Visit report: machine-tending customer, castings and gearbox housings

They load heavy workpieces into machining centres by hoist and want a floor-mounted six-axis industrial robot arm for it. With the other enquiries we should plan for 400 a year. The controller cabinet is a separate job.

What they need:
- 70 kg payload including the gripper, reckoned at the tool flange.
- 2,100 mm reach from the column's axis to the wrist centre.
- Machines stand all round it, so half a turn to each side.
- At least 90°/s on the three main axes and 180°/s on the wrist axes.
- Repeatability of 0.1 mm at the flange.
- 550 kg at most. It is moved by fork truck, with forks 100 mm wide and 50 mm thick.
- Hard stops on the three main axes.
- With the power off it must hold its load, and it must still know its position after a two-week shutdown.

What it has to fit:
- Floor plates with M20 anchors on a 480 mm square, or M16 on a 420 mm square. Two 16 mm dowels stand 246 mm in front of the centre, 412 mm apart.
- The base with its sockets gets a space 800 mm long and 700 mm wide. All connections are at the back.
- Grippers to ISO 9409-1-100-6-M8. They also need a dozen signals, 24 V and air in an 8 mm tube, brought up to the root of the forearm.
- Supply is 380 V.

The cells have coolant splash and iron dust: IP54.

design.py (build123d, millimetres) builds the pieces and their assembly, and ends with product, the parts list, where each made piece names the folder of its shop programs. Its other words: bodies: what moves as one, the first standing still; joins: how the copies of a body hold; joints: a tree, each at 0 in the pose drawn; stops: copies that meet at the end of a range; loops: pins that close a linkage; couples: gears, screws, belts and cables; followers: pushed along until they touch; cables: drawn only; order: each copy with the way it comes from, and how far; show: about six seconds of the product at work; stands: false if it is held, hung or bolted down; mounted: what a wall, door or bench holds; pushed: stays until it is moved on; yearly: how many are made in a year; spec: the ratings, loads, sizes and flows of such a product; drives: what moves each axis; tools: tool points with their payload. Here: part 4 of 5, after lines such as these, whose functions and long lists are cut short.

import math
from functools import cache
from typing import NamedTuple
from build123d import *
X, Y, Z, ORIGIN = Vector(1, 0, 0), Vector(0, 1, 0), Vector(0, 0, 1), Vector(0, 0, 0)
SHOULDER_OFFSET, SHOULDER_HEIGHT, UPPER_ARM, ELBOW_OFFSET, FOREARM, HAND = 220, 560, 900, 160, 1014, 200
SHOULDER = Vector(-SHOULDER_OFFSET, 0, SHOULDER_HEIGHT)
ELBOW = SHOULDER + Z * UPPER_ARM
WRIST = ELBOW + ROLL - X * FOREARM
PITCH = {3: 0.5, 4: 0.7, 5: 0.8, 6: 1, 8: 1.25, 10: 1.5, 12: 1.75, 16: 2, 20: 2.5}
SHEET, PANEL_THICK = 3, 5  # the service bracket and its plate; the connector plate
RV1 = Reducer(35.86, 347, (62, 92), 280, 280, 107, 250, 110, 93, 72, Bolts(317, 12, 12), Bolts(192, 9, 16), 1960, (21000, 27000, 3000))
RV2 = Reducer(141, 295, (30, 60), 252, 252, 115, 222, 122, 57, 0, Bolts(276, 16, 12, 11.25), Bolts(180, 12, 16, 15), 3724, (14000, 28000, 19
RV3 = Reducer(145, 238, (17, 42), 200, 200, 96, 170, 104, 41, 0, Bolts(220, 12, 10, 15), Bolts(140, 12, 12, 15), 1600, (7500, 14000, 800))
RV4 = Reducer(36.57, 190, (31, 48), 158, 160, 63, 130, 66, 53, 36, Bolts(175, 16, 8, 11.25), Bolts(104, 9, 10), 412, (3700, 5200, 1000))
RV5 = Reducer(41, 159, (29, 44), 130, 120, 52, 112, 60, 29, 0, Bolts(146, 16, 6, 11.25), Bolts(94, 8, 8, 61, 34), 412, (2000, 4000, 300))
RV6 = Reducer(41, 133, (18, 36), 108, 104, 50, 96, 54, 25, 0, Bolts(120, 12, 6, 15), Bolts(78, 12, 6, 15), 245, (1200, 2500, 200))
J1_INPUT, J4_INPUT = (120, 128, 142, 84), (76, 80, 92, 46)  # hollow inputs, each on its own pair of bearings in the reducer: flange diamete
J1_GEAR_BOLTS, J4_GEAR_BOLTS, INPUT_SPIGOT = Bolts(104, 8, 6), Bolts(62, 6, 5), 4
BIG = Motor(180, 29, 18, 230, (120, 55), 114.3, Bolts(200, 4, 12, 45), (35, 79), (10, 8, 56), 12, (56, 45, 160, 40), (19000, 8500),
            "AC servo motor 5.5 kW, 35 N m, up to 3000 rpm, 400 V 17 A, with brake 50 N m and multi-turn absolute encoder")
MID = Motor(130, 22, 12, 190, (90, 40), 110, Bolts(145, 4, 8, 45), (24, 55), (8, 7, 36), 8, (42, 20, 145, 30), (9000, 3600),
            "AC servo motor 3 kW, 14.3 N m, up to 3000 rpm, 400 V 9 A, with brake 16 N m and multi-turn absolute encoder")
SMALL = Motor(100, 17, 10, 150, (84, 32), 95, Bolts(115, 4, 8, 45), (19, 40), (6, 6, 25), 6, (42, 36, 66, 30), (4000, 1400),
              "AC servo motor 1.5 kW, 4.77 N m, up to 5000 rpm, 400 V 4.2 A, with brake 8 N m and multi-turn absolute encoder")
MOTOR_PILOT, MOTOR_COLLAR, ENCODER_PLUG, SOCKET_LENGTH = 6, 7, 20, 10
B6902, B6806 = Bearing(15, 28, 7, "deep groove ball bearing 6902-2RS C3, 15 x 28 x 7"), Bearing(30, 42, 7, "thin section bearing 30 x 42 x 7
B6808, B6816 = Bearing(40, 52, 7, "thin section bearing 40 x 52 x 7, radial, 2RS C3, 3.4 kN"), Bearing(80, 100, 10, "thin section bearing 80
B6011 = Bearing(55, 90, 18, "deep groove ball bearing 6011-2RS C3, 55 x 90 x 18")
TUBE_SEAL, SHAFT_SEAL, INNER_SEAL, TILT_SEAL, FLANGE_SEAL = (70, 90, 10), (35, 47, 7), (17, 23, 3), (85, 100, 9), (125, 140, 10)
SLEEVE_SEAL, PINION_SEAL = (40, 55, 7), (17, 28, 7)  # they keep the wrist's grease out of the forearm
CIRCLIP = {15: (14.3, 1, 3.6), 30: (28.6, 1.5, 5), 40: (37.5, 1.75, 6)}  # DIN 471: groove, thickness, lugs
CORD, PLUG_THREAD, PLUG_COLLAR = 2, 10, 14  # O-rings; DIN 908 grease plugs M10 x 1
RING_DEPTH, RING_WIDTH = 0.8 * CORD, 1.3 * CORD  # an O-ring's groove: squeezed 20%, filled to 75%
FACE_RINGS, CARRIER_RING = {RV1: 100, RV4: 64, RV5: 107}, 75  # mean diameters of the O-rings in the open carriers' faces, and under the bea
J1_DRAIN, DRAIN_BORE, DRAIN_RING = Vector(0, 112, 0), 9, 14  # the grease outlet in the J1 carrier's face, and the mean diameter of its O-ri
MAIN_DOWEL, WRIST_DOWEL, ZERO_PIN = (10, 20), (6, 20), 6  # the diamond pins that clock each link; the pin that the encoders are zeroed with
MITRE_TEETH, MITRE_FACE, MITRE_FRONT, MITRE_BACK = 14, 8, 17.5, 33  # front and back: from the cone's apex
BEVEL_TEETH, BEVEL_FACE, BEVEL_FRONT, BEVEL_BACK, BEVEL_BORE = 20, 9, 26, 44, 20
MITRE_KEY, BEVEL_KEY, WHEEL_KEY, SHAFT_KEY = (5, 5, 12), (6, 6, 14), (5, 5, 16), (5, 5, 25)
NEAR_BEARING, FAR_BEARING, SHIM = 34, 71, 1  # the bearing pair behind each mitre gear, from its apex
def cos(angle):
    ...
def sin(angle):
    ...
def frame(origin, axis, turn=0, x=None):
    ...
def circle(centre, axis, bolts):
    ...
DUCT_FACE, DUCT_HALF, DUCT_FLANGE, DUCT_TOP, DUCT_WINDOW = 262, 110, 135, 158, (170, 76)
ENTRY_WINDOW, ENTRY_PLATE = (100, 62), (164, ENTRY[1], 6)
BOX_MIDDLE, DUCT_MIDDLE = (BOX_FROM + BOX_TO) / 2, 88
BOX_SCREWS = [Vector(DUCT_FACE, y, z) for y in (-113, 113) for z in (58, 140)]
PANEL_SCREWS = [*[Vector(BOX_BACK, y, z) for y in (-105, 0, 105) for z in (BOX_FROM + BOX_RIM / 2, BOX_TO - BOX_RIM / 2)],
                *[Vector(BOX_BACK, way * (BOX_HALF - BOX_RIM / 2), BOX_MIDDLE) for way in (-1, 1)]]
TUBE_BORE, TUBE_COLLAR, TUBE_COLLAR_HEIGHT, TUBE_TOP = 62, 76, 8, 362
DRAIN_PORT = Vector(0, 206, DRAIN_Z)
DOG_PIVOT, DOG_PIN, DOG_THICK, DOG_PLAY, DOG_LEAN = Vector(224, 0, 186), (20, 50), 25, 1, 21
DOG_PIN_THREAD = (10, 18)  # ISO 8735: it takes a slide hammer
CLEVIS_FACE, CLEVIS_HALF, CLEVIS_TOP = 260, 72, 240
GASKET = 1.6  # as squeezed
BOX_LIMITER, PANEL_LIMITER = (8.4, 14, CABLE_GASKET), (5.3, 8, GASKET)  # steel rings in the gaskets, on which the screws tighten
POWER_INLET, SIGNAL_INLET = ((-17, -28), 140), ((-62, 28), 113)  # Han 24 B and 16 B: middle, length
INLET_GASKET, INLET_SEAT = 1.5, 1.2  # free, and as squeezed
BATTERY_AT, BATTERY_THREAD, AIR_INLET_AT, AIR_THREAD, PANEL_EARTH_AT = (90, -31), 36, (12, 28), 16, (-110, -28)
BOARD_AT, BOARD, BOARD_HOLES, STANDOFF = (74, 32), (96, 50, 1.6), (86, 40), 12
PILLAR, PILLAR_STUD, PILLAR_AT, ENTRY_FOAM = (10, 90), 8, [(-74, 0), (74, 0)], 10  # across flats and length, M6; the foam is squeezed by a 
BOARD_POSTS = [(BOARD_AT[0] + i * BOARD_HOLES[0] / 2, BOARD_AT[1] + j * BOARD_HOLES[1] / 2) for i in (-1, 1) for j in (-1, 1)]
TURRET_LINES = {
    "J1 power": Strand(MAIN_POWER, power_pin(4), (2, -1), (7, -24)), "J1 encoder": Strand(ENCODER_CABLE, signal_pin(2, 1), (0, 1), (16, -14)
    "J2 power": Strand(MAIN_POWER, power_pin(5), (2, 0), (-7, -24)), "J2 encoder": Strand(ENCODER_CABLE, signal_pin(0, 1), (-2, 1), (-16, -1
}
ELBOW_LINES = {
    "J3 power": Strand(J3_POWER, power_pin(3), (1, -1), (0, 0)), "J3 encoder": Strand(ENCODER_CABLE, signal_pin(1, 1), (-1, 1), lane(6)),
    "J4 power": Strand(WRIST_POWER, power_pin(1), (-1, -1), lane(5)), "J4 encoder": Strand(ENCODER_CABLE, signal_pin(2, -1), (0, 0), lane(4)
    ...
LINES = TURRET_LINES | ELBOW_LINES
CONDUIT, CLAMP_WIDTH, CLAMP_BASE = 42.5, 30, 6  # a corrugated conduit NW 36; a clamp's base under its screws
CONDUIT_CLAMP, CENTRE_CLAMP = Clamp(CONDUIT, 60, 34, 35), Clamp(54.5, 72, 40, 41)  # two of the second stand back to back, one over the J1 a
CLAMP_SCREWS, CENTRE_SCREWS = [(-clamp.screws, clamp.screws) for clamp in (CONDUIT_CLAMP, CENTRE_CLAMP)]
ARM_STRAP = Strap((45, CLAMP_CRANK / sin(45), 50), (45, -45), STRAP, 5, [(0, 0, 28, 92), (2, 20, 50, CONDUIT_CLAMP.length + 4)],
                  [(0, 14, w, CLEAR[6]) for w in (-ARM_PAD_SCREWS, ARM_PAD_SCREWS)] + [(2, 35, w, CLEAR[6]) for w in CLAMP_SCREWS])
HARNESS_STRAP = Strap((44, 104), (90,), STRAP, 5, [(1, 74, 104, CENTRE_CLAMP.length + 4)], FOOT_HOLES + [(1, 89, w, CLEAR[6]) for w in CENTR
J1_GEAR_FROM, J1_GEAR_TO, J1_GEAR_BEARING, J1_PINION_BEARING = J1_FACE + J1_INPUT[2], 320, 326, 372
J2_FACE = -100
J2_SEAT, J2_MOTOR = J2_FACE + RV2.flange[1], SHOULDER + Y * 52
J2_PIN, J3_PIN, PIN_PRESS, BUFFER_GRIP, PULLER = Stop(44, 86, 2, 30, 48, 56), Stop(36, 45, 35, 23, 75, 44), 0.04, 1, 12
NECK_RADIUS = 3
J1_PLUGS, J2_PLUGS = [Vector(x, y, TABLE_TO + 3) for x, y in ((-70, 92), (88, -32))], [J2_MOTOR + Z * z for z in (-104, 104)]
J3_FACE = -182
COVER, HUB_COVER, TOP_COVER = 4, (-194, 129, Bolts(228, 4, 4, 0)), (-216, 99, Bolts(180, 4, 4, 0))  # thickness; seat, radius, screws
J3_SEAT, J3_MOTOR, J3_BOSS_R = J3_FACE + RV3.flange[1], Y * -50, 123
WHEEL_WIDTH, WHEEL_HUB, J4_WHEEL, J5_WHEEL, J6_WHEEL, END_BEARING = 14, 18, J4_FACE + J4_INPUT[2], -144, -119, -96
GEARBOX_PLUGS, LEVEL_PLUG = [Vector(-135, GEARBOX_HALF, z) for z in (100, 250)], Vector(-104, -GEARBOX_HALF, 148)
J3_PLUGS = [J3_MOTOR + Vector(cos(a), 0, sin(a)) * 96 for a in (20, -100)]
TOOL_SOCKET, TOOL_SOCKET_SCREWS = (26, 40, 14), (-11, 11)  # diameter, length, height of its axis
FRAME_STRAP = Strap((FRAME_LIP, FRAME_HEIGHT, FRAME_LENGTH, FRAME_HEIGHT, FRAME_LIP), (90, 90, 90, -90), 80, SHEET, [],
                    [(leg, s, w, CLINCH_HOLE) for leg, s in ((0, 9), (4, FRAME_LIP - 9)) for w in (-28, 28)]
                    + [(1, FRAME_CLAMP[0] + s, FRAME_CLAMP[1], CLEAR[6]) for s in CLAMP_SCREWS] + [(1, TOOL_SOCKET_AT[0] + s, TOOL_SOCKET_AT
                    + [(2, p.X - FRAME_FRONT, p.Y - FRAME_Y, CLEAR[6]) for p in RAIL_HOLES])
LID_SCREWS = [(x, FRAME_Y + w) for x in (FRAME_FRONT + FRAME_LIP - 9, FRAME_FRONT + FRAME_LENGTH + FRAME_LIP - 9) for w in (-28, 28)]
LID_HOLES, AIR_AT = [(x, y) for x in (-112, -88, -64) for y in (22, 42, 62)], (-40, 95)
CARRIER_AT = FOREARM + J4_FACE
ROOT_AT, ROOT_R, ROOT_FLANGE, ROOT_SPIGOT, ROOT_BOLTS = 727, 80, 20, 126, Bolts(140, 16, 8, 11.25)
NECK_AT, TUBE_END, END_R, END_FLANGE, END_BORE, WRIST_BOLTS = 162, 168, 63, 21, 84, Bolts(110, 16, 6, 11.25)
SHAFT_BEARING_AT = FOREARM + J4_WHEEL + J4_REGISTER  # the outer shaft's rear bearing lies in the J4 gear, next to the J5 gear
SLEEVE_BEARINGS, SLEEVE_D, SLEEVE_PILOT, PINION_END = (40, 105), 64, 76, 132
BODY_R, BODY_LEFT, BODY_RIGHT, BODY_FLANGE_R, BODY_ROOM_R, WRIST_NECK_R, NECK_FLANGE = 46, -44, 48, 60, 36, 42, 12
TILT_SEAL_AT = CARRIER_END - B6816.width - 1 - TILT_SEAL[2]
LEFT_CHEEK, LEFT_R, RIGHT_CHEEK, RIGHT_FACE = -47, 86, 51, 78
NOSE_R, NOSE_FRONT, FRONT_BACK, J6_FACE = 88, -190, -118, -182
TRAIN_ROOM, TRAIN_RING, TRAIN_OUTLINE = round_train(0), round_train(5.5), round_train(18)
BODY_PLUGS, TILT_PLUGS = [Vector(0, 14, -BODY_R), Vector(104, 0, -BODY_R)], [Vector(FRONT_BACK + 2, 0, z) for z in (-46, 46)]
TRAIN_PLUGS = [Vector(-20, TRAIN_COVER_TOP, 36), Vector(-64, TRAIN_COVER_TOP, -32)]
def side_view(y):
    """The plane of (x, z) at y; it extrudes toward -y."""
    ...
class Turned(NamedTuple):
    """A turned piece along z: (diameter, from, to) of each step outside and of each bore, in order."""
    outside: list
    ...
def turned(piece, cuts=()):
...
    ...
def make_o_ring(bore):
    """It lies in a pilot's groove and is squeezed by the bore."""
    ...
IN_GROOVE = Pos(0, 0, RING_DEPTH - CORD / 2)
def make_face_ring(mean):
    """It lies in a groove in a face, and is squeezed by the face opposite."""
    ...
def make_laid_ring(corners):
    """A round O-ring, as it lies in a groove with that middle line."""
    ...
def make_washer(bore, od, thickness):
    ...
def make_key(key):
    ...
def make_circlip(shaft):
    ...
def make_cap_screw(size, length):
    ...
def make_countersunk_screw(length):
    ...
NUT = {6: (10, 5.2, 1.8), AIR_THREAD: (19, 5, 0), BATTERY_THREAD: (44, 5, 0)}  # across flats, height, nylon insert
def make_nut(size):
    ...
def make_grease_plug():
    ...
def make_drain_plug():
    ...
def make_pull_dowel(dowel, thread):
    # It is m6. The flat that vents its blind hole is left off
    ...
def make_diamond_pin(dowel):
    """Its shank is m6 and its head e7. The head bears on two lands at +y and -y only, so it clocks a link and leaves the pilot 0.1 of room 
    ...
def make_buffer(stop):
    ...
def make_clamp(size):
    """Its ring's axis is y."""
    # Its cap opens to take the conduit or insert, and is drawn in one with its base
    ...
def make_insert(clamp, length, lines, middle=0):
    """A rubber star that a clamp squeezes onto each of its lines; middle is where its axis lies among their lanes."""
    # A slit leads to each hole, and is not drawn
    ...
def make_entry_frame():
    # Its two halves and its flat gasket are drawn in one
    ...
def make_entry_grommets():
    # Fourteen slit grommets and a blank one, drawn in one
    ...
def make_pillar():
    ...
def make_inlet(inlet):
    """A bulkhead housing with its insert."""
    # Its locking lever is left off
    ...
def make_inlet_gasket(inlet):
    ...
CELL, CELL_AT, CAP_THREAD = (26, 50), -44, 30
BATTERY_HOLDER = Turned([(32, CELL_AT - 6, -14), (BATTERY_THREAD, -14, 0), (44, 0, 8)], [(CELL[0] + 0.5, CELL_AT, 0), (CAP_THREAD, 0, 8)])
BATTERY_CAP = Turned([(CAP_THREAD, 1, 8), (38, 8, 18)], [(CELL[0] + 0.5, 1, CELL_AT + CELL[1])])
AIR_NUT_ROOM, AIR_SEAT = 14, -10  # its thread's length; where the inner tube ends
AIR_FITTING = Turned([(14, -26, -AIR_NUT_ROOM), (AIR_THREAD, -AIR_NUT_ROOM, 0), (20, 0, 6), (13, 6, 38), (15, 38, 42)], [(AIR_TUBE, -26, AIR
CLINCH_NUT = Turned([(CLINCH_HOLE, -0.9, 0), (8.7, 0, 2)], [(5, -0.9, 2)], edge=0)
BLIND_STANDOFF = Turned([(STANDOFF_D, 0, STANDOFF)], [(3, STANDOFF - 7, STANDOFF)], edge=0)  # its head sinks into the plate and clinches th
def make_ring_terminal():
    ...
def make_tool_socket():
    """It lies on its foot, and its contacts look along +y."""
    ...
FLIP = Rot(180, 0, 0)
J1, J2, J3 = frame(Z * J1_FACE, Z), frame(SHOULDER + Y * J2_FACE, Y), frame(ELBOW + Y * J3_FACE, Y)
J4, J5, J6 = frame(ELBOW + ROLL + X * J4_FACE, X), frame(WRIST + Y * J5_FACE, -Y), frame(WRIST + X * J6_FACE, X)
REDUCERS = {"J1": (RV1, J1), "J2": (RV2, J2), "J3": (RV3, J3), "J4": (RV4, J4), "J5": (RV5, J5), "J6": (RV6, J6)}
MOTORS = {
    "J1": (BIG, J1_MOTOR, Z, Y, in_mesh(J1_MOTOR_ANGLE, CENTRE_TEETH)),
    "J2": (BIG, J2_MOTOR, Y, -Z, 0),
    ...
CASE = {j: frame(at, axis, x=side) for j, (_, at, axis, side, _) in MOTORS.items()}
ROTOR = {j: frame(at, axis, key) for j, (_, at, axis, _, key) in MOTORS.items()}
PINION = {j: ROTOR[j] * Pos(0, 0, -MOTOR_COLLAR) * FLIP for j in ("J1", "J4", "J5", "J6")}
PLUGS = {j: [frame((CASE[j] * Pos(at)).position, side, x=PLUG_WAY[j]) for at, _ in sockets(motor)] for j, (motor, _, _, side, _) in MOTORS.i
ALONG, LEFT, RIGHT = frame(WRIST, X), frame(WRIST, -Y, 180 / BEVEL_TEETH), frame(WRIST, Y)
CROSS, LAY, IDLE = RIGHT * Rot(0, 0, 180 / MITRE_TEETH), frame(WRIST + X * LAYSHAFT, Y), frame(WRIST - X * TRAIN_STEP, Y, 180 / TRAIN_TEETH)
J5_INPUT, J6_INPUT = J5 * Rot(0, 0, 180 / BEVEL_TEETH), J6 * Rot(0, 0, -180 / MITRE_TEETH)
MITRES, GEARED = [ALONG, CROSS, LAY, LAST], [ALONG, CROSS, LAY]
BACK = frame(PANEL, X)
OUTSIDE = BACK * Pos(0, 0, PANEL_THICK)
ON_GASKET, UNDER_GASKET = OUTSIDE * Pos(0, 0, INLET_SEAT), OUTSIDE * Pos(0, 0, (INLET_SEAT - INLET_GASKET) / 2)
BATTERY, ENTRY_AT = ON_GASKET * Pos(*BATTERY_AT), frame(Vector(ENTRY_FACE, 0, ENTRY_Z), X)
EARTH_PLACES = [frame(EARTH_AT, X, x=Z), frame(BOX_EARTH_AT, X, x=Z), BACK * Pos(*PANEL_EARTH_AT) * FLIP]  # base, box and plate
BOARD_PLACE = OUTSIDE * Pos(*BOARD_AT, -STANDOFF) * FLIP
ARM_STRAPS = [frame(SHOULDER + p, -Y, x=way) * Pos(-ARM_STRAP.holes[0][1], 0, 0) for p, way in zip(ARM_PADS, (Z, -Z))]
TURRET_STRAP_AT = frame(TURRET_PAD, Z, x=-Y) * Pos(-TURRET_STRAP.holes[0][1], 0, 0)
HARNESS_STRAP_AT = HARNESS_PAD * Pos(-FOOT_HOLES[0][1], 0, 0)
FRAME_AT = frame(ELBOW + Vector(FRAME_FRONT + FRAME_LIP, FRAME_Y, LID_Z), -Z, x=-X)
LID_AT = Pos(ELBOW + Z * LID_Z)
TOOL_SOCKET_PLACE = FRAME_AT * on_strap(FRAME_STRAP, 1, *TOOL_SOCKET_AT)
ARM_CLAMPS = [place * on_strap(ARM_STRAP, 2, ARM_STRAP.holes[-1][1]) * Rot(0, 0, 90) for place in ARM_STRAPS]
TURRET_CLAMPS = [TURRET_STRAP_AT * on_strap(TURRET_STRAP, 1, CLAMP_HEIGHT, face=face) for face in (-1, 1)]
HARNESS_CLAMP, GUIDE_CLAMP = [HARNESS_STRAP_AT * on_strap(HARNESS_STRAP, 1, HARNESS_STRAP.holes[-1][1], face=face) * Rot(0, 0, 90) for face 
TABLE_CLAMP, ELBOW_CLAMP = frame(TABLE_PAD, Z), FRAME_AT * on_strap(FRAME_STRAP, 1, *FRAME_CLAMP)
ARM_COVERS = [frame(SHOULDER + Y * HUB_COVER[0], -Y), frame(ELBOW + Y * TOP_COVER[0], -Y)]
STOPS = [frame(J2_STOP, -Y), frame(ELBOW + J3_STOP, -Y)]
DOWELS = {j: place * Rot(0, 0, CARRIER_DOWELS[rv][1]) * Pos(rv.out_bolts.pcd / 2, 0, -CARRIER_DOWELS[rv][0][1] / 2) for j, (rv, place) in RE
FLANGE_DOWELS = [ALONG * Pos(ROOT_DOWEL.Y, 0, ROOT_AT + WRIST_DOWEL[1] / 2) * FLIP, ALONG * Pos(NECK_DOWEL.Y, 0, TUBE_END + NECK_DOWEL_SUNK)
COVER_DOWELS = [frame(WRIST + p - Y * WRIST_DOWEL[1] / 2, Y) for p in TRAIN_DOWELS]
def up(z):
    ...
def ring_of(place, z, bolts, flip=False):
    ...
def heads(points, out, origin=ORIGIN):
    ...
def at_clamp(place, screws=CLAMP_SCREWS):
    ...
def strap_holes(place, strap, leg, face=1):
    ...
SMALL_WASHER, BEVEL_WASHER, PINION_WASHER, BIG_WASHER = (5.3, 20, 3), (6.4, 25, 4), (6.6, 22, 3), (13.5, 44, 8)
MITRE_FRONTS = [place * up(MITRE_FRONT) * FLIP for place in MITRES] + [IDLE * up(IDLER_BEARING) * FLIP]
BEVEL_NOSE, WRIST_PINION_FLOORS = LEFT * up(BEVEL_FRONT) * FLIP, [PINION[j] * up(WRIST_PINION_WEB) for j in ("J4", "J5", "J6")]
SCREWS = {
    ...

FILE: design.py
    "Harness bracket screw, thread lock": (8, 20, strap_holes(HARNESS_STRAP_AT, HARNESS_STRAP, 0)),
    "Harness clamp screw": (6, 30, at_clamp(HARNESS_CLAMP, CENTRE_SCREWS)),
    "Table clamp screw, thread lock": (6, 16, at_clamp(TABLE_CLAMP)),
    "Elbow clamp screw": (6, 20, strap_holes(FRAME_AT, FRAME_STRAP, 1, -1)[:2]),
    "Service bracket screw, thread lock": (6, 10, strap_holes(FRAME_AT, FRAME_STRAP, 2)),
    "Tool socket screw, thread lock": (4, 8, strap_holes(FRAME_AT, FRAME_STRAP, 1, -1)[2:]),
    "Service plate screw, thread lock": (5, 10, [LID_AT * Pos(*p, SHEET) for p in LID_SCREWS]),
}
COVER_SCREWS = [hole for place, cover in zip(ARM_COVERS, (HUB_COVER, TOP_COVER)) for hole in ring_of(place, COVER - (COUNTERSINK - 8.96) / 2, cover[2])]
CLAMP_NUTS = [*at_clamp(TURRET_CLAMPS[1]), *[hole for place in ARM_STRAPS for hole in strap_holes(place, ARM_STRAP, 2, -1)],
              *at_clamp(GUIDE_CLAMP, CENTRE_SCREWS), *at_clamp(ELBOW_CLAMP)]
GREASE_PLUGS = [*heads(J1_PLUGS, Z), *heads(J2_PLUGS, Y), *heads(GEARBOX_PLUGS + J3_PLUGS, Y, ELBOW), *heads(BODY_PLUGS, -Z, WRIST), *heads(TILT_PLUGS, X, WRIST),
                *heads([LEVEL_PLUG], -Y, ELBOW), *heads(TRAIN_PLUGS, Y, WRIST)]
SMALL_BEARINGS = [place * up(z) for place in GEARED for z in (NEAR_BEARING, FAR_BEARING)] + [IDLE * up(IDLER_BEARING), ALONG * up(END_BEARING_AT)]
SLEEVE_BEARING_PLACES = [ALONG * up(z) for z in SLEEVE_BEARINGS]
LARGE_BEARINGS = [up(J1_GEAR_BEARING), RIGHT * up(CARRIER_SHOULDER)]
MITRE_KEYS = [place * key_place(*MITRE_KEYWAY) for place in GEARED] + [J6_INPUT * key_place(*J6_STUB[2]), ALONG * key_place(*J6_KEYWAYS[1])]


def screws(name):
    size, length, places = SCREWS[name]
    return [place * make_cap_screw(size, length) for place in places]


def copies_at(places, piece):
    return [place * piece for place in places]


def pilot_ring(joint):
    rv, place = REDUCERS[joint]
    return place * up(o_ring_at(rv)) * make_o_ring(rv.pilot)


def motor_rings(joints):
    return copies_at([CASE[j] * up(-MOTOR_PILOT / 2 - 0.5) for j in joints], make_o_ring(MOTORS[joints[0]][0].pilot))


def motor_keys(joints):
    motor = MOTORS[joints[0]][0]
    return copies_at([ROTOR[j] * key_place(*motor_keyway(motor)) for j in joints], make_key(motor.key))


def run(corners, radius):
    """(point, direction) along straights through the corners, and through the bends between them."""
    corners = [Vector(c) for c in corners]
    ways = [(b - a).normalized() for a, b in zip(corners, corners[1:])]
    points = [(corners[0], ways[0])]
    for at, a, b in zip(corners[1:], ways, ways[1:]):
        half = math.radians(a.get_angle(b) / 2)
        reach = radius * math.tan(half)
        points += [(at - a * reach, a), (at + (b - a).normalized() * radius * (1 / math.cos(half) - 1), (a + b).normalized()), (at + b * reach, b)]
    return points + [(corners[-1], ways[-1])]


def stations(points, side=Y):
    """A plane at each point of a run, which looks along it and doesn't twist."""
    planes = []
    for (_, before), (at, way) in zip(points[:1] + points, points):
        if before.get_angle(way) > 0.01:
            side = side.rotate(Axis(ORIGIN, before.cross(way)), before.get_angle(way))
        planes.append(Plane(at, side, way))
    return planes


def station_at(planes, point):
    """A place on one of a run's straights."""
    near = min(planes, key=lambda plane: (plane.origin - point).length)
    return Location(Plane(point, near.x_dir, near.z_dir))


# The harness is gripped by the entry frame and by the clamp over the J1 axis, and twists between the two; its slack lies in a loop under the base's deck. Above the clamp the cables of J1 and J2 leave it.
# The other ten lines turn down into a guide clamp, which leads them under the sweep of the arm's stop lug, and go through the clamps on the turret's bracket into a conduit.
# That runs up the outside of the upper arm to the service bracket. Its two loops cross the axes of J2 and J3, and so keep their lengths
HARNESS_X, HARNESS_Z, HARNESS_BEND, MOTOR_LANE = -6, 72, 42, -19  # the bundle beside the J1 axis and in the duct; the middle of the lanes of J1 and J2
SLACK_LOOP, SLACK_BEND, HARNESS_TOP = 129, 64, 548  # the loop's side
CENTRE_GRIP, GUIDE_GRIP = [(place * up(CENTRE_CLAMP.height)).position for place in (HARNESS_CLAMP, GUIDE_CLAMP)]
INNER_GRIP, OUTER_GRIP, LOW_GRIP, HIGH_GRIP, TABLE_GRIP, ELBOW_GRIP = [(place * up(CONDUIT_CLAMP.height)).position for place in (*TURRET_CLAMPS[::-1], *ARM_CLAMPS, TABLE_CLAMP, ELBOW_CLAMP)]
HALF_CLAMP = CLAMP_WIDTH / 2
SLACK_CORNERS = [Vector(HARNESS_X + i * SLACK_LOOP, -j * SLACK_LOOP, HARNESS_Z) for i, j in ((2, 0), (1, 0), (1, 1), (0, 1), (0, 0))]
BASE_RUN = run([*SLACK_CORNERS, (HARNESS_X, 0, CENTRE_GRIP.Z - HALF_CLAMP)], SLACK_BEND)[2:]
TURRET_RUN = run([BASE_RUN[-1][0], (HARNESS_X, 0, HARNESS_TOP), (GUIDE_GRIP.X, GUIDE_GRIP.Y, HARNESS_TOP), GUIDE_GRIP - Z * 62, INNER_GRIP - X * 62, INNER_GRIP + X * 27,
                  INNER_GRIP + Vector(130, 19, 0), OUTER_GRIP + Vector(130, -19, 0), OUTER_GRIP + X * 27, OUTER_GRIP - X * HALF_CLAMP], HARNESS_BEND)
WAYS = {
    "base": BASE_RUN[:-1],
    "turret": [*TURRET_RUN, (SHOULDER - Y * 420, Vector(cos(120), 0, sin(120)))],
    "upper arm": [*[(grip + Z * z, Z) for grip in (LOW_GRIP, HIGH_GRIP) for z in (-HALF_CLAMP, HALF_CLAMP)], (ELBOW - Y * 440, Vector(cos(70), 0, sin(70)))],
    "elbow": [(ELBOW_GRIP + Vector(12, -230, -35), Vector(-0.17, 0.85, 0.5)), *[(ELBOW_GRIP + Y * y, Y) for y in (-HALF_CLAMP, 0, HALF_CLAMP)]],
}
HARNESS, HARNESS_BODIES = stations([point for points in WAYS.values() for point in points], -Z), [body for body, points in WAYS.items() for _ in points]
MOTOR_CORNERS = [(HARNESS_X - MOTOR_LANE, 0, z) for z in (CENTRE_GRIP.Z + HALF_CLAMP, 526)] + [(TABLE_GRIP.X, -50, 526), (TABLE_GRIP.X, -50, TABLE_GRIP.Z), TABLE_GRIP + Y * HALF_CLAMP]
MOTOR_RUN = stations(run(MOTOR_CORNERS, 50))
BUNDLE_INSERTS = [station_at(HARNESS, INNER_GRIP - X * HALF_CLAMP / 2), station_at(HARNESS, ELBOW_GRIP)]

MAIN, WRIST_AXES = ("J1", "J2"), ("J4", "J5", "J6")

if __name__ == "__main__":
    assembly = Compound(children=[
        make_base(),  # Base-1
        Location(Plane(DOG_PIVOT, Y, X)) * Rot(0, 0, -DOG_LEAN) * make_j1_stop_dog(),  # J1 stop dog-1
        frame(Vector(CLEVIS_FACE, 0, DOG_PIVOT.Z), -X) * make_pull_dowel(DOG_PIN, DOG_PIN_THREAD),  # Dog pin-1
        frame(DRAIN_PORT, Y) * make_drain_plug(),  # Drain plug-1
        *copies_at([DOWELS[j] for j in ("J1", "J2", "J3")], make_diamond_pin(MAIN_DOWEL)),  # Main dowel
        *copies_at([DOWELS[j] for j in WRIST_AXES] + FLANGE_DOWELS + COVER_DOWELS[1:], make_diamond_pin(WRIST_DOWEL)),  # Wrist dowel
        ENTRY_AT * up(-ENTRY_PLATE[2]) * make_entry_plate(),  # Entry plate-1
        ENTRY_AT * up(-ENTRY_PLATE[2] - ENTRY_FOAM) * make_entry_gasket(),  # Entry gasket-1
        *copies_at([BACK * Pos(*p, -PILLAR[1]) for p in PILLAR_AT], make_pillar()),  # Pillar
        ENTRY_AT * make_entry_frame(),  # Entry frame-1
        ENTRY_AT * make_entry_grommets(),  # Entry grommets-1
        frame(Vector(DUCT_FACE - 0.3, 0, BOX_MIDDLE), X) * make_cable_gasket(),  # Cable gasket-1
        *copies_at(heads(BOX_SCREWS, X), make_washer(*BOX_LIMITER)),  # Box limiter
        make_connector_box(),  # Connector box-1
        BACK * up(-GASKET) * make_box_gasket(),  # Box gasket-1
        *copies_at(heads(PANEL_SCREWS, X), make_washer(*PANEL_LIMITER)),  # Plate limiter
        BACK * make_connector_plate(),  # Connector plate-1
        UNDER_GASKET * Pos(*POWER_INLET[0]) * make_inlet_gasket(POWER_INLET),  # Power inlet gasket-1
        UNDER_GASKET * Pos(*SIGNAL_INLET[0]) * make_inlet_gasket(SIGNAL_INLET),  # Signal inlet gasket-1
        UNDER_GASKET * Pos(*BATTERY_AT) * make_washer(BATTERY_THREAD + 0.5, BATTERY_HOLDER.outside[-1][0], INLET_GASKET),  # Battery holder gasket-1
        ON_GASKET * Pos(*POWER_INLET[0]) * make_inlet(POWER_INLET),  # Power inlet-1
        ON_GASKET * Pos(*SIGNAL_INLET[0]) * make_inlet(SIGNAL_INLET),  # Signal inlet-1
        BATTERY * turned(BATTERY_HOLDER),  # Battery holder-1
        BATTERY * up(-PANEL_THICK - INLET_SEAT) * FLIP * make_nut(BATTERY_THREAD),  # Battery holder nut-1
        BATTERY * up(CELL_AT) * turned(Turned([(CELL[0], 0, CELL[1])])),  # Encoder battery-1
        BATTERY * turned(BATTERY_CAP),  # Battery cap-1
        BOARD_PLACE * make_battery_board(),  # Battery board-1
        *copies_at([OUTSIDE * Pos(*p) * FLIP for p in BOARD_POSTS], turned(BLIND_STANDOFF)),  # Standoff
        *copies_at(EARTH_PLACES, make_ring_terminal()),  # Earth terminal
        make_cable_tube(),  # Cable tube-1
        up(TUBE_RING[1]) * make_o_ring(TUBE_RING[0]),  # Tube O-ring-1
        up(J1_GEAR_BEARING + B6816.width + 4 + TUBE_SEAL[2]) * FLIP * make_lip_seal(TUBE_SEAL),  # Tube seal-1

        make_turret(),  # Turret-1
        J1 * make_reducer_case(RV1),  # J1 reducer case-1
        J1 * make_reducer_carrier(RV1),  # J1 reducer carrier-1
        J1 * make_hollow_input(RV1, J1_INPUT, J1_GEAR_BOLTS),  # J1 reducer input-1
        pilot_ring("J1"),  # J1 O-ring-1
        J1 * IN_GROOVE * make_face_ring(FACE_RINGS[RV1]),  # J1 carrier O-ring-1
        J1 * Pos(J1_DRAIN) * IN_GROOVE * make_face_ring(DRAIN_RING),  # J1 drain O-ring-1
        up(J1_GEAR_FROM) * make_centre_gear(),  # Centre gear-1
        *copies_at(LARGE_BEARINGS, make_inner_ring(B6816)),  # Large bearing inner ring
        *copies_at(LARGE_BEARINGS, make_outer_ring(B6816)),  # Large bearing outer ring
        *copies_at([CASE[j] for j in MAIN], make_motor_case(BIG)),  # Main motor
        *copies_at([ROTOR[j] for j in MAIN], make_motor_rotor(BIG)),  # Main motor rotor
        *motor_keys(MAIN),  # Main motor key
        *motor_rings(MAIN),  # Main motor O-ring
        *copies_at([PLUGS[j][0] for j in MAIN], make_angled_plug(BIG.socket[3])),  # Main power plug
        PINION["J1"] * make_j1_pinion(),  # J1 pinion-1
        PINION["J1"] * up(J1_PINION_WEB) * make_washer(*BIG_WASHER),  # J1 pinion washer-1
        PINION["J1"] * up(J1_PINION_SHOULDER - B6011.width) * make_inner_ring(B6011),  # Pinion bearing inner ring-1
        PINION["J1"] * up(J1_PINION_SHOULDER - B6011.width) * make_outer_ring(B6011),  # Pinion bearing outer ring-1
        TURRET_STRAP_AT * make_turret_bracket(),  # Turret bracket-1
        *copies_at([*TURRET_CLAMPS, *ARM_CLAMPS, TABLE_CLAMP, ELBOW_CLAMP], make_clamp(CONDUIT_CLAMP)),  # Conduit clamp
        HARNESS_STRAP_AT * make_harness_bracket(),  # Harness bracket-1
        *copies_at([HARNESS_CLAMP, GUIDE_CLAMP], make_clamp(CENTRE_CLAMP)),  # Harness clamp
        station_at(HARNESS, GUIDE_GRIP + Z * HALF_CLAMP) * make_insert(CENTRE_CLAMP, CLAMP_WIDTH, ELBOW_LINES),  # Guide insert-1
        frame(CENTRE_GRIP - Z * HALF_CLAMP, Z, x=Y) * make_insert(CENTRE_CLAMP, CLAMP_WIDTH, LINES, HARNESS_X),  # Harness insert-1
        *copies_at(BUNDLE_INSERTS, make_insert(CONDUIT_CLAMP, HALF_CLAMP, ELBOW_LINES)),  # Bundle insert
        station_at(MOTOR_RUN, TABLE_GRIP - Y * HALF_CLAMP) * make_insert(CONDUIT_CLAMP, CLAMP_WIDTH, TURRET_LINES, MOTOR_LANE),  # Motor cable insert-1
        *copies_at(CLAMP_NUTS, make_nut(6)),  # Clamp nut
        STOPS[0] * make_j2_stop_pin(),  # J2 stop pin-1
        STOPS[0] * make_buffer(J2_PIN),  # J2 buffer-1

        J2 * make_reducer_case(RV2),  # J2 reducer case-1
        J2 * make_reducer_carrier(RV2),  # J2 reducer carrier-1
        J2 * make_socket_input(RV2, BIG, J2_MOTOR.Y - J2_FACE),  # J2 reducer input-1
        pilot_ring("J2"),  # J2 O-ring-1
        Pos(SHOULDER) * make_upper_arm(),  # Upper arm-1
        ARM_COVERS[0] * make_shoulder_cover(),  # Shoulder cover-1
        ARM_COVERS[1] * make_elbow_cover(),  # Elbow cover-1
        *copies_at(COVER_SCREWS, make_countersunk_screw(12)),  # Arm cover screw, thread lock
        *copies_at(ARM_STRAPS, make_arm_bracket()),  # Arm bracket

        Pos(ELBOW) * make_elbow_housing(),  # Elbow housing-1
        J3 * make_reducer_case(RV3),  # J3 reducer case-1
        J3 * make_reducer_carrier(RV3),  # J3 reducer carrier-1

        J3 * make_socket_input(RV3, MID, J3_MOTOR.Y - J3_FACE),  # J3 reducer input-1
        pilot_ring("J3"),  # J3 O-ring-1
        CASE["J3"] * make_motor_case(MID),  # J3 motor-1
        ROTOR["J3"] * make_motor_rotor(MID),  # J3 motor rotor-1
        *motor_keys(["J3"]),  # J3 motor key
        *motor_rings(["J3"]),  # J3 motor O-ring
        STOPS[1] * make_j3_stop_pin(),  # J3 stop pin-1
        STOPS[1] * make_buffer(J3_PIN),  # J3 buffer-1
        *copies_at([CASE[j] for j in WRIST_AXES], make_motor_case(SMALL)),  # Wrist motor
        *copies_at([ROTOR[j] for j in WRIST_AXES], make_motor_rotor(SMALL)),  # Wrist motor rotor
        *motor_keys(WRIST_AXES),  # Wrist motor key
        *motor_rings(WRIST_AXES),  # Wrist motor O-ring
        *copies_at([PLUGS[j][0] for j in ("J3", *WRIST_AXES)], make_angled_plug(SMALL.socket[3])),  # Power plug
        *copies_at([PLUGS[j][1] for j in MOTORS], make_angled_plug(ENCODER_PLUG)),  # Encoder plug
        PINION["J4"] * make_j4_pinion(),  # J4 pinion-1
        PINION["J5"] * make_j5_pinion(),  # J5 pinion-1
        PINION["J6"] * make_j6_pinion(),  # J6 pinion-1
        *copies_at(WRIST_PINION_FLOORS, make_washer(*PINION_WASHER)),  # Wrist pinion washer
        *copies_at([ALONG * up(END_BEARING_AT + B6902.width + 2), J2 * up(1), J3 * up(1)], turned(Turned([(SEALING_CAP[0], 0, SEALING_CAP[1])]))),  # Sealing cap
        FRAME_AT * make_service_bracket(),  # Service bracket-1
        LID_AT * make_service_plate(),  # Service plate-1
        *copies_at([LID_AT * Pos(*p, -SHEET) * FLIP for p in LID_SCREWS], turned(CLINCH_NUT)),  # Service plate nut
        *copies_at([LID_AT * Pos(*AIR_AT, SHEET), OUTSIDE * Pos(*AIR_INLET_AT)], turned(AIR_FITTING)),  # Air fitting
        LID_AT * Pos(*AIR_AT) * FLIP * make_nut(AIR_THREAD),  # Air fitting nut-1
        TOOL_SOCKET_PLACE * make_tool_socket(),  # Tool socket-1
        *copies_at(GREASE_PLUGS, make_grease_plug()),  # Grease plug

        J4 * make_reducer_case(RV4),  # J4 reducer case-1
        J4 * make_reducer_carrier(RV4),  # J4 reducer carrier-1
        J4 * make_hollow_input(RV4, J4_INPUT, J4_GEAR_BOLTS),  # J4 reducer input-1
        pilot_ring("J4"),  # J4 O-ring-1
        J4 * IN_GROOVE * make_face_ring(FACE_RINGS[RV4]),  # J4 carrier O-ring-1
        J4 * up(J4_INPUT[2]) * make_j4_gear(),  # J4 gear-1
        ALONG * up(ROOT_AT) * make_forearm_adapter(),  # Forearm adapter-1
        ALONG * up(SHAFT_BEARING_AT) * make_inner_ring(B6806),  # Shaft bearing inner ring-1
        ALONG * up(SHAFT_BEARING_AT) * make_outer_ring(B6806),  # Shaft bearing outer ring-1
        ALONG * up(CARRIER_AT - SHAFT_SEAL[2]) * make_lip_seal(SHAFT_SEAL),  # Shaft seal-1
        Pos(WRIST) * make_forearm_tube(),  # Forearm tube-1
        ALONG * make_outer_shaft(),  # Outer shaft-1
        ALONG * key_place(*J5_KEYWAYS[0]) * make_key(SHAFT_KEY),  # Outer shaft key-1
        ALONG * key_place(*J5_KEYWAYS[1]) * make_key(WHEEL_KEY),  # J5 gear key-1
        ALONG * up(J5_WHEEL_AT) * make_j5_gear(),  # J5 gear-1
        *copies_at([ALONG * up(J5_WHEEL_AT) * FLIP, ALONG * up(J5_WHEEL_AT + WHEEL_HUB)], make_circlip(30)),  # J5 gear circlip
        ALONG * up(INNER_SEAL_AT) * make_lip_seal(INNER_SEAL),  # Inner seal-1
        ALONG * make_inner_shaft(),  # Inner shaft-1
        ALONG * up(J6_WHEEL_AT) * make_j6_gear(),  # J6 gear-1
        ALONG * up(J6_WHEEL_AT + WHEEL_WIDTH) * make_circlip(15),  # J6 gear circlip-1
        ALONG * make_drive_sleeve(),  # Drive sleeve-1
        ALONG * up(SLEEVE_RINGS[0][1]) * make_o_ring(SLEEVE_RINGS[0][0]),  # Neck O-ring-1
        ALONG * up(SLEEVE_RINGS[1][1]) * make_o_ring(SLEEVE_RINGS[1][0]),  # Forearm O-ring-1
        *copies_at(SLEEVE_BEARING_PLACES, make_inner_ring(B6808)),  # Sleeve bearing inner ring
        *copies_at(SLEEVE_BEARING_PLACES, make_outer_ring(B6808)),  # Sleeve bearing outer ring
        ALONG * make_bevel_pinion(),  # Bevel pinion-1
        ALONG * up(PINION_CLIP) * make_circlip(40),  # Bevel pinion circlip-1
        ALONG * up(SLEEVE_SEAL_AT + SLEEVE_SEAL[2]) * FLIP * make_lip_seal(SLEEVE_SEAL),  # Sleeve seal-1
        ALONG * up(PINION_SEAL_AT + PINION_SEAL[2]) * FLIP * make_lip_seal(PINION_SEAL),  # Pinion seal-1
        *copies_at(SMALL_BEARINGS, make_inner_ring(B6902)),  # Small bearing inner ring
        *copies_at(SMALL_BEARINGS, make_outer_ring(B6902)),  # Small bearing outer ring
        *copies_at(GEARED, make_bearing_spacer()),  # Bearing spacer
        *copies_at([place * up(MITRE_BACK) for place in MITRES], make_washer(SHAFT_BORE + 0.1, 21, SHIM)),  # Mitre shim
        *copies_at(MITRES, make_mitre_gear()),  # Mitre gear
        *copies_at(MITRE_KEYS, make_key(MITRE_KEY)),  # Mitre key
        *copies_at(MITRE_FRONTS, make_washer(*SMALL_WASHER)),  # Centre washer

        Pos(WRIST) * make_wrist_body(),  # Wrist body-1
        Pos(WRIST) * make_tilt_housing(),  # Tilt housing-1
        J5 * make_reducer_case(RV5),  # J5 reducer case-1
        J5 * make_reducer_carrier(RV5),  # J5 reducer carrier-1
        J5_INPUT * make_stub_input(*J5_STUB),  # J5 reducer input-1
        pilot_ring("J5"),  # J5 O-ring-1
        J5 * IN_GROOVE * make_face_ring(FACE_RINGS[RV5]),  # J5 carrier O-ring-1
        J5_INPUT * key_place(*J5_STUB[2]) * make_key(BEVEL_KEY),  # Bevel wheel key-1
        LEFT * up(BEVEL_BACK) * make_washer(BEVEL_BORE + 0.1, 28, SHIM),  # Bevel wheel shim-1
        LEFT * make_bevel_wheel(),  # Bevel wheel-1
        BEVEL_NOSE * make_washer(*BEVEL_WASHER),  # Bevel wheel washer-1
        J5 * up(RV5.flange[1]) * make_j5_cover(),  # J5 cover-1
        RIGHT * up(BODY_RIGHT) * FLIP * IN_GROOVE * make_face_ring(CARRIER_RING),  # Bearing carrier O-ring-1
        RIGHT * make_bearing_carrier(),  # Bearing carrier-1
        RIGHT * up(TILT_SEAL_AT) * make_lip_seal(TILT_SEAL),  # Tilt seal-1
        *copies_at([CROSS, LAY], make_cross_shaft()),  # Cross shaft
        LAY * make_bearing_cartridge(),  # Bearing cartridge-1
        IDLE * make_idler_gear(),  # Idler gear-1
        Pos(WRIST) * Location(side_view(RIGHT_FACE + RING_DEPTH - CORD / 2)) * make_laid_ring(TRAIN_RING),  # Gear cover O-ring-1
        Pos(WRIST) * make_gear_cover(),  # Gear cover-1
        COVER_DOWELS[0] * turned(Turned([(WRIST_DOWEL[0], 0, WRIST_DOWEL[1])], edge=0.6)),  # Cover dowel-1
        J6 * make_reducer_case(RV6),  # J6 reducer case-1
        J6 * make_reducer_carrier(RV6),  # J6 reducer carrier-1
        J6_INPUT * make_stub_input(*J6_STUB),  # J6 reducer input-1
        pilot_ring("J6"),  # J6 O-ring-1
        ALONG * up(NOSE_FRONT) * make_nose_ring(),  # Nose ring-1
        ALONG * up(NOSE_FRONT + 1) * make_lip_seal(FLANGE_SEAL),  # Flange seal-1
        ALONG * up(-HAND) * make_tool_flange(),  # Tool flange-1

        *screws("J1 carrier screw"),  # J1 carrier screw
        *screws("J1 case screw"),  # J1 case screw
        *screws("Centre gear screw"),  # Centre gear screw
        *screws("J1 motor screw"),  # J1 motor screw
        *screws("J1 pinion screw, thread lock"),  # J1 pinion screw, thread lock
        *screws("J2 case screw"),  # J2 case screw
        *screws("J2 carrier screw"),  # J2 carrier screw
        *screws("J2 motor screw"),  # J2 motor screw
        *screws("J2 input screw"),  # J2 input screw
        *screws("J3 case screw"),  # J3 case screw
        *screws("J3 carrier screw"),  # J3 carrier screw
        *screws("J3 motor screw"),  # J3 motor screw
        *screws("J3 input screw"),  # J3 input screw
        *screws("J4 case screw"),  # J4 case screw
        *screws("J4 carrier screw"),  # J4 carrier screw
        *screws("J4 gear screw"),  # J4 gear screw
        *screws("Wrist motor screw"),  # Wrist motor screw
        *screws("Wrist pinion screw, thread lock"),  # Wrist pinion screw, thread lock
        *screws("Forearm screw"),  # Forearm screw
        *screws("Wrist screw"),  # Wrist screw
        *screws("J5 carrier screw"),  # J5 carrier screw
        *screws("J5 case screw"),  # J5 case screw
        *screws("Bevel wheel screw, thread lock"),  # Bevel wheel screw, thread lock
        *screws("Centre screw, thread lock"),  # Centre screw, thread lock
        *screws("Bearing carrier screw"),  # Bearing carrier screw
        *screws("Cartridge screw, thread lock"),  # Cartridge screw, thread lock
        *screws("Gear cover screw, thread lock"),  # Gear cover screw, thread lock
        *screws("J6 case screw"),  # J6 case screw
        *screws("Nose ring screw"),  # Nose ring screw
        *screws("Flange screw"),  # Flange screw
        *screws("Box screw"),  # Box screw
        *screws("Plate screw"),  # Plate screw
        *screws("Inlet screw, thread lock"),  # Inlet screw, thread lock
        *screws("Entry frame screw"),  # Entry frame screw
        *screws("Pillar screw, thread lock"),  # Pillar screw, thread lock
        *screws("Earth screw"),  # Earth screw
        *screws("Plate earth screw, thread lock"),  # Plate earth screw, thread lock
        *screws("Board screw"),  # Board screw
        *screws("Turret bracket screw, thread lock"),  # Turret bracket screw, thread lock
        *screws("Turret clamp screw"),  # Turret clamp screw
        *screws("Arm bracket screw, thread lock"),  # Arm bracket screw, thread lock
        *screws("Arm clamp screw"),  # Arm clamp screw
        *screws("Harness bracket screw, thread lock"),  # Harness bracket screw, thread lock
        *screws("Harness clamp screw"),  # Harness clamp screw
        *screws("Table clamp screw, thread lock"),  # Table clamp screw, thread lock
        *screws("Elbow clamp screw"),  # Elbow clamp screw
        *screws("Service bracket screw, thread lock"),  # Service bracket screw, thread lock
        *screws("Tool socket screw, thread lock"),  # Tool socket screw, thread lock
        *screws("Service plate screw, thread lock"),  # Service plate screw, thread lock
    ])


# ================================================================ product
def made(material, finish):
    return {"material": material, "finish": finish}


def bought(name, material, finish, grams=None, threads=None):
    return {"bought": name, "material": material, "finish": finish, **({"grams": grams} if grams else {}), **({"threads": threads} if threads else {})}


def thread(at, way, d, length, male=False, pitch=None):
    return {"male": male, "d": d, "pitch": pitch or PITCH[d], "from": list(at), "to": list(at + way * length)}


PAINT, GEAR_STEEL = "light grey paint", "case-hardening steel 16MnCr5"
MADE = {
    **dict.fromkeys(["Base", "Turret", "Upper arm", "Elbow housing", "Forearm tube", "Wrist body", "Tilt housing"], made("ductile iron", PAINT)),
    "Connector box": made("aluminium A356", PAINT),
    **dict.fromkeys(["Centre gear", "J1 pinion", "J4 pinion", "J5 pinion", "J6 pinion", "J4 gear", "J5 gear", "J6 gear", "Idler gear", "Cross shaft", "Mitre gear", "Bevel wheel", "Bevel pinion"],
                    made(GEAR_STEEL, "ground steel")),
    **dict.fromkeys(["Outer shaft", "Inner shaft"], made("alloy steel 42CrMo4", "bright steel")),
    **dict.fromkeys(["Bearing cartridge", "Bearing spacer"], made("steel C45", "bright steel")),
    **dict.fromkeys(["Cable tube", "Bearing carrier"], made("steel C45", "nickel")),
    **dict.fromkeys(["Forearm adapter", "Drive sleeve"], made("steel C45", PAINT)),
    "Tool flange": made("alloy steel 42CrMo4", "nickel"),
    **dict.fromkeys(["J5 cover", "Gear cover", "Nose ring"], made("aluminium 6061-T6", PAINT)),
    **dict.fromkeys(["Shoulder cover", "Elbow cover"], made("aluminium 5052-H32", PAINT)),
    **dict.fromkeys(["Connector plate", "Entry plate", "Turret bracket", "Arm bracket", "Harness bracket", "Service bracket", "Service plate"], made("mild steel S235", PAINT)),
    **dict.fromkeys(["Box gasket", "Cable gasket"], made("rubber NBR", "black rubber")),
    "Entry gasket": made("foam", "black rubber"),
    "Battery board": made("FR4", "green"),
    **dict.fromkeys(["J2 stop pin", "J3 stop pin"], made("alloy steel 42CrMo4", "blackened steel")),
    "J1 stop dog": made("structural steel S355", PAINT),
}
PIECES = {name: {"folder": name.lower().replace(" ", "_"), **entry} for name, entry in MADE.items()}

INPUT_THREADS = {
    "J1": [thread(p, -Z, 6, J1_INPUT[2] - J1_INPUT[1]) for p in circle(Z * J1_INPUT[2], Z, J1_GEAR_BOLTS)],
    "J4": [thread(p, -Z, 5, J4_INPUT[2] - J4_INPUT[1]) for p in circle(Z * J4_INPUT[2], Z, J4_GEAR_BOLTS)],
    **{j: [thread(cut.at[0], -cut.out, cut.d, cut.depth)] for j, cut in (("J5", J5_STUB[3]), ("J6", J6_STUB[3]))},
}
for joint, (rv, _) in REDUCERS.items():
    name = f"two-stage cycloidal reducer{', hollow' * bool(rv.hollow)}, {rv.od} mm, {rv.ratio} to 1, {rv.torque} N m, with angular-contact main bearings and output seal"
    holes = [thread(p, Z, rv.out_bolts.size, 2 * rv.out_bolts.size) for p in circle(ORIGIN, Z, rv.out_bolts)]
    PIECES[f"{joint} reducer case"] = bought(name, "alloy steel", PAINT, rv.grams[0])
    PIECES[f"{joint} reducer carrier"] = bought(name, "alloy steel", "bright steel", rv.grams[1], None if rv is RV5 else holes)
    PIECES[f"{joint} reducer input"] = bought(name, "alloy steel", "bright steel", rv.grams[2], INPUT_THREADS.get(joint))
O_RINGS = {**{f"{j} O-ring": rv.pilot for j, (rv, _) in REDUCERS.items()}, "Tube O-ring": TUBE_COLLAR, "Neck O-ring": SLEEVE_PILOT, "Forearm O-ring": END_BORE}
for name, motor in (("Main motor", BIG), ("J3 motor", MID), ("Wrist motor", SMALL)):
    PIECES[name] = bought(motor.name, "aluminium and steel", PAINT, motor.grams[0], [thread(at, X, d - 6, SOCKET_LENGTH, True, 1) for at, d in sockets(motor)])
    PIECES[f"{name} rotor"] = bought(motor.name, "steel", "bright steel", motor.grams[1], [thread(Z * -motor.shaft[1], Z, motor.tap, 3 * motor.tap)])
    O_RINGS[f"{name} O-ring"] = motor.pilot
RING_BORES = {**{name: math.floor(bore - 2 * RING_DEPTH) for name, bore in O_RINGS.items()}, "Bearing carrier O-ring": CARRIER_RING - CORD, "J1 drain O-ring": DRAIN_RING - CORD,
              **{f"{j} carrier O-ring": FACE_RINGS[rv] - CORD for j, (rv, _) in REDUCERS.items() if rv in FACE_RINGS}}
PIECES |= {name: {"bought": f"ORING {bore}x{CORD}", "material": "rubber NBR"} for name, bore in RING_BORES.items()}
for name, bearing in (("Small", B6902), ("Shaft", B6806), ("Sleeve", B6808), ("Large", B6816), ("Pinion", B6011)):
    for ring in ("inner", "outer"):
        PIECES[f"{name} bearing {ring} ring"] = bought(bearing.name, "bearing steel", "ground steel")
for name, size in (("Tube", TUBE_SEAL), ("Shaft", SHAFT_SEAL), ("Tilt", TILT_SEAL), ("Flange", FLANGE_SEAL), ("Sleeve", SLEEVE_SEAL), ("Pinion", PINION_SEAL)):
    PIECES[f"{name} seal"] = bought("rotary shaft seal {} x {} x {}, type A, fkm".format(*size), "rubber FKM", "black rubber")
PIECES["Inner seal"] = bought("springless sealing ring G {} x {} x {}, nbr".format(*INNER_SEAL), "rubber NBR", "black rubber")
for name, key in (("Main motor", BIG.key), ("J3 motor", MID.key), ("Wrist motor", SMALL.key), ("Outer shaft", SHAFT_KEY), ("J5 gear", WHEEL_KEY), ("Mitre", MITRE_KEY), ("Bevel wheel", BEVEL_KEY)):
    PIECES[f"{name} key"] = bought("parallel key DIN6885 A {} x {} x {}, steel C45".format(*key), "steel C45", "bright steel")
for name, shaft in (("J5 gear", 30), ("J6 gear", 15), ("Bevel pinion", 40)):
    PIECES[f"{name} circlip"] = {**bought(f"shaft circlip DIN 471 {shaft} x {CIRCLIP[shaft][1]}", "spring steel", "blackened spring steel"), "flexible": True}
for name, (_, od, thickness), size in (("Centre", SMALL_WASHER, 5), ("Bevel wheel", BEVEL_WASHER, 6), ("Wrist pinion", PINION_WASHER, 6), ("J1 pinion", BIG_WASHER, 12)):
    PIECES[f"{name} washer"] = bought(f"shaft end washer M{size}, {od} x {thickness}, hardened steel", "steel", "blackened steel")
for name, size in (("Box", BOX_LIMITER), ("Plate", PANEL_LIMITER)):
    PIECES[f"{name} limiter"] = bought("spacer ring {} x {} x {}, steel".format(*size), "steel", "zinc steel")
for name, d, use in (("Main power plug", BIG.socket[3], "motor and brake, 6 poles, 500 V 46 A"), ("Power plug", SMALL.socket[3], "motor and brake, 6 poles, 500 V 23 A"),
                     ("Encoder plug", ENCODER_PLUG, "encoder, 10 poles")):
    PIECES[name] = bought(f"keyed angled circular plug with coupling nut, {use}", "aluminium", "light grey", threads=[thread(ORIGIN, Z, d - 6, SOCKET_LENGTH + 1, pitch=1)])
for joint, stop in (("J2", J2_PIN), ("J3", J3_PIN)):
    PIECES[f"{joint} buffer"] = bought(f"polyurethane tube {stop.tip - BUFFER_GRIP} x {stop.buffer} x {stop.length - stop.shank - NECK_RADIUS}, 90 Shore A", "polyurethane rubber", "light grey rubber")
for name, dowel in (("Main dowel", MAIN_DOWEL), ("Wrist dowel", WRIST_DOWEL)):
    PIECES[name] = bought("diamond locating pin {} x {}, hardened and ground".format(*dowel), "steel", "ground steel")
for name, clamp, lines in (("Harness", CENTRE_CLAMP, LINES), ("Guide", CENTRE_CLAMP, ELBOW_LINES), ("Bundle", CONDUIT_CLAMP, ELBOW_LINES), ("Motor cable", CONDUIT_CLAMP, TURRET_LINES)):
    PIECES[f"{name} insert"] = bought(f"slit strain-relief star for {len(lines)} lines, {clamp.bore} mm", "rubber NBR", "black rubber")
HOLDER = "panel-mount battery holder for one C cell, M36, IP67, with nut and cap"
ENTRY_KIT = "split cable entry frame with gasket and 15 slit grommets, strain relief to EN 62444, IP54"
PIECES |= {name: {"bought": f"ISO4762 M{size}x{length}", "finish": "blackened steel"} for name, (size, length, _) in SCREWS.items()}
PIECES |= {
    "Arm cover screw, thread lock": {"bought": "ISO10642 M4x12", "finish": "zinc steel"},
    "Clamp nut": {"bought": "ISO7040 M6"},
    "Service plate nut": {"bought": "CLINCH M5"},
    "Air fitting nut": bought("bulkhead lock nut M16 x 1, 19 across flats", "brass", "nickel", threads=[thread(ORIGIN, Z, AIR_THREAD, NUT[AIR_THREAD][1], pitch=1)]),
    "Cover dowel": {"bought": "ISO2338 {}x{}".format(*WRIST_DOWEL)},
    "Gear cover O-ring": bought("O-ring 148 x 2, NBR 70", "rubber NBR", "black rubber"),
    "Dog pin": bought("pull dowel ISO 8735 {} x {}, hardened, with an M10 thread and a vent flat".format(*DOG_PIN), "steel", "ground steel", threads=[thread(ORIGIN, Z, *DOG_PIN_THREAD)]),
    "Standoff": bought(f"self-clinching standoff M3 x {STANDOFF}, blind thread, steel", "steel", "zinc steel", threads=[thread(Z * STANDOFF, -Z, 3, 7)]),
    "Pillar": bought(f"hexagon standoff M6 x {PILLAR[1]}, male-female, {PILLAR[0]} across flats, steel", "steel", "zinc steel",
                     threads=[thread(ORIGIN, -Z, 6, PILLAR_STUD, True), thread(Z * PILLAR[1], -Z, 6, 15)]),
    "Earth terminal": bought("ring terminal M6, 6 mm2, protective earth", "copper", "tin"),
    "Mitre shim": bought("shim ring 15 x 21 x 1, steel, DIN 988", "steel", "bright steel"),
    "Bevel wheel shim": bought("shim ring 20 x 28 x 1, steel, DIN 988", "steel", "bright steel"),
    "Grease plug": bought("screw plug DIN908 M10x1 with bonded seal, steel, hexagon socket 5", "mild steel S235", "zinc steel", threads=[thread(-Z * 1.5, -Z, PLUG_THREAD, 6.5, True, 1)]),
    "Sealing cap": bought("sealing end cap 28 x 5, rubber-covered steel", "rubber NBR", "black rubber"),
    "Drain plug": bought("taper screw plug DIN 906 M10x1 with thread sealant, steel, hexagon socket 5", "mild steel S235", "zinc steel", threads=[thread(ORIGIN, -Z, PLUG_THREAD, 8, True, 1)]),
    "Entry frame": bought(ENTRY_KIT, "PA6-GF30", "black plastic"),
    "Entry grommets": bought(ENTRY_KIT, "TPE", "black rubber"),
    "Conduit clamp": bought("conduit clamp for corrugated conduit NW 36", "PA6", "light grey plastic"),
    "Harness clamp": bought("conduit clamp for corrugated conduit NW 48", "PA6", "light grey plastic"),
    "Air fitting": bought("bulkhead union M16x1 with O-ring, push-in at both ends for 8 mm tube", "brass", "nickel", threads=[thread(ORIGIN, -Z, AIR_THREAD, AIR_NUT_ROOM, True, 1)]),
    "Tool socket": bought("circular socket M23 on a foot, 19 poles, for the tool's signals and 24 V 2 A, IP67", "zinc", "nickel", 90, [thread(X * x, Z, 4, 7) for x in TOOL_SOCKET_SCREWS]),
    "Power inlet": bought("heavy-duty rectangular connector size 24 B, bulkhead housing and frame with six motor and brake modules, 690 V 40 A, IP65", "aluminium", "grey", 380),
    "Signal inlet": bought("heavy-duty rectangular connector size 16 B, bulkhead housing and frame with six screened 8-pole inserts and a 25-pole module, IP65", "aluminium", "grey", 300),
    "Power inlet gasket": bought("flange gasket for a size 24 B bulkhead housing", "rubber NBR", "black rubber"),
    "Signal inlet gasket": bought("flange gasket for a size 16 B bulkhead housing", "rubber NBR", "black rubber"),
    "Battery holder gasket": bought("flat sealing ring for M36", "rubber NBR", "black rubber"),
    "Battery holder": bought(HOLDER, "PA6", "black plastic", threads=[thread(ORIGIN, -Z, BATTERY_THREAD, 14, True, 1.5), thread(ORIGIN, Z, CAP_THREAD, 8, pitch=1.5)]),
    "Battery holder nut": bought("panel nut M36 x 1.5", "PA6", "black plastic", threads=[thread(ORIGIN, Z, BATTERY_THREAD, NUT[BATTERY_THREAD][1], pitch=1.5)]),
    "Battery cap": bought("battery holder cap M30 x 1.5 with spring contact", "PA6", "black plastic", threads=[thread(Z, Z, CAP_THREAD, 7, True, 1.5)]),
    "Encoder battery": bought("lithium cell ER26500, 3.6 V 8.5 Ah", "steel", "blue plastic", 52),
}


def one(*names):
    return [f"{name}-1" for name in names]


def some(name, *numbers):
    return [f"{name}-{k}" for k in numbers]


def every(*names):
    return [f"{name}-{k + 1}" for name in names for k in range(len(SCREWS[name][2]))]


def inner(name, *numbers):
    return some(f"{name} bearing inner ring", *numbers)


def outer(name, *numbers):
    return some(f"{name} bearing outer ring", *numbers)


def mitre(k):
    return [f"{name}-{k}" for name in ("Mitre gear", "Mitre key", "Mitre shim", "Centre washer", "Centre screw, thread lock")]


def geared(k):
    """What turns with one of the three shafts that carry a mitre gear on a pair of bearings."""
    return [*mitre(k), f"Bearing spacer-{k}", *inner("Small", 2 * k - 1, 2 * k)]


def wrist_rotor(k):
    return [f"J{k + 3} pinion-1", *[f"{name}-{k}" for name in ("Wrist motor rotor", "Wrist motor key", "Wrist pinion washer", "Wrist pinion screw, thread lock")]]


BODIES = {
    "base": [],
    "stop dog": ["J1 stop dog-1"],
    "turret": [*one("Turret", "J1 reducer case", "J1 O-ring", "Tube seal", "Turret bracket", "J2 stop pin", "J2 buffer", "J2 reducer case", "J2 O-ring"), *outer("Large", 1), *outer("Pinion", 1),
               *[copy for name in ("Main motor", "Main motor O-ring", "Main power plug", "Encoder plug") for copy in some(name, 1, 2)], *some("Grease plug", 1, 2, 3, 4),
               *one("Harness bracket", "Harness insert", "Guide insert", "Bundle insert", "Motor cable insert"), *some("Harness clamp", 1, 2),
               *some("Conduit clamp", 1, 2, 5), *some("Clamp nut", 1, 2, 7, 8),
               *every("J1 case screw", "J1 motor screw", "J2 case screw", "J2 motor screw", "Turret bracket screw, thread lock", "Turret clamp screw", "Harness bracket screw, thread lock",
                      "Harness clamp screw", "Table clamp screw, thread lock")],
    "upper arm": [*one("Upper arm", "J2 reducer carrier", "J3 reducer carrier", "Shoulder cover", "Elbow cover"), *some("Arm cover screw, thread lock", *range(1, 9)), *some("Arm bracket", 1, 2),
                  *some("Main dowel", 2, 3), *some("Sealing cap", 2, 3), *some("Conduit clamp", 3, 4), *some("Clamp nut", 3, 4, 5, 6),
                  *every("J2 carrier screw", "J3 carrier screw", "Arm bracket screw, thread lock", "Arm clamp screw")],
    "elbow": [*one("Elbow housing", "J3 reducer case", "J3 O-ring", "J3 motor", "J3 motor O-ring", "J3 stop pin", "J3 buffer", "J4 reducer case", "J4 O-ring", "Sealing cap", "Service bracket",
                   "Service plate", "Air fitting", "Air fitting nut", "Tool socket"), *some("Wrist motor", 1, 2, 3), *some("Wrist motor O-ring", 1, 2, 3), *some("Power plug", 1, 2, 3, 4),
              *some("Encoder plug", 3, 4, 5, 6), *some("Service plate nut", 1, 2, 3, 4), *some("Grease plug", 5, 6, 7, 8, 13), *outer("Small", 8),
              "Conduit clamp-6", "Bundle insert-2", *some("Clamp nut", 9, 10),
              *every("J3 case screw", "J3 motor screw", "J4 case screw", "Wrist motor screw", "Service bracket screw, thread lock", "Tool socket screw, thread lock", "Elbow clamp screw",
                     "Service plate screw, thread lock")],
    "forearm": [*one("J4 reducer carrier", "Forearm adapter", "Shaft seal", "Forearm tube", "Drive sleeve", "Sleeve seal", "Wrist body", "J5 reducer carrier", "Bearing carrier"),
                *one("J4 carrier O-ring", "J5 carrier O-ring", "Bearing carrier O-ring", "Neck O-ring", "Forearm O-ring"), *some("Grease plug", 9, 10), *some("Wrist dowel", 1, 2, 4, 5),
                *outer("Sleeve", 1, 2), *outer("Small", 3, 4), *inner("Large", 2),
                *every("J4 carrier screw", "Forearm screw", "Wrist screw", "J5 carrier screw", "Bearing carrier screw")],
    "tilt": [*one("Tilt housing", "J5 reducer case", "J5 O-ring", "J5 cover", "Tilt seal", "Bearing cartridge", "Gear cover", "J6 reducer case", "J6 O-ring", "Nose ring", "Flange seal"),
             "Cover dowel-1", "Wrist dowel-6", *some("Grease plug", 11, 12, 14, 15), "Gear cover O-ring-1", "Centre washer-5", "Centre screw, thread lock-5", *outer("Large", 2),
             *outer("Small", 5, 6), *inner("Small", 7),
             *every("J5 case screw", "Cartridge screw, thread lock", "Gear cover screw, thread lock", "J6 case screw", "Nose ring screw")],
    "flange": [*one("Tool flange", "J6 reducer carrier"), "Wrist dowel-3", *every("Flange screw")],
    "J1 input": [*one("J1 reducer input", "Centre gear"), *inner("Large", 1), *every("Centre gear screw")],
    "J1 rotor": [*one("Main motor rotor", "Main motor key", "J1 pinion", "J1 pinion washer", "J1 pinion screw, thread lock"), *inner("Pinion", 1)],
    "J2 rotor": ["Main motor rotor-2", "Main motor key-2", "J2 reducer input-1", "J2 input screw-1"],
    "J3 rotor": one("J3 motor rotor", "J3 motor key", "J3 reducer input", "J3 input screw"),
    "J4 input": [*one("J4 reducer input", "J4 gear"), *outer("Shaft", 1), *every("J4 gear screw")],
    "J4 rotor": wrist_rotor(1),
    "J5 input": one("J5 reducer input", "Bevel wheel", "Bevel wheel key", "Bevel wheel shim", "Bevel wheel washer", "Bevel wheel screw, thread lock"),
    "outer shaft": [*one("Outer shaft", "Outer shaft key", "J5 gear key", "Bevel pinion", "Bevel pinion circlip", "Inner seal", "Pinion seal"), *some("J5 gear circlip", 1, 2),
                    *inner("Shaft", 1), *inner("Sleeve", 1, 2), *outer("Small", 1, 2)],
    "J5 gear": ["J5 gear-1"],
    "J5 rotor": wrist_rotor(2),
    "J6 input": ["J6 reducer input-1", *mitre(4)],
    "layshaft": ["Cross shaft-2", *geared(3)],
    "idler": ["Idler gear-1", *outer("Small", 7)],
    "cross shaft": ["Cross shaft-1", *geared(2)[1:]],
    "cross mitre": ["Mitre gear-2"],
    "inner shaft": [*one("Inner shaft", "J6 gear circlip"), "Mitre key-5", *geared(1), *inner("Small", 8)],
    "J6 gear": ["J6 gear-1"],
    "J6 rotor": wrist_rotor(3),
}

# The pressed ring of each bearing, and what it is pressed on or into. The inner shaft's end slides in its bearing: it can grow with heat, and the forearm draws out forward.
SEATS = [(inner("Large", 1), "Centre gear-1"), (inner("Large", 2), "Bearing carrier-1"), (inner("Pinion", 1), "J1 pinion-1"), (inner("Shaft", 1), "Outer shaft-1"),
         (inner("Sleeve", 1, 2), "Bevel pinion-1"), (outer("Small", 1, 2), "Bevel pinion-1"), (inner("Small", 3, 4), "Cross shaft-1"), (inner("Small", 5, 6), "Cross shaft-2"),
         (outer("Small", 7), "Idler gear-1"), (outer("Small", 8), "Elbow housing-1")]
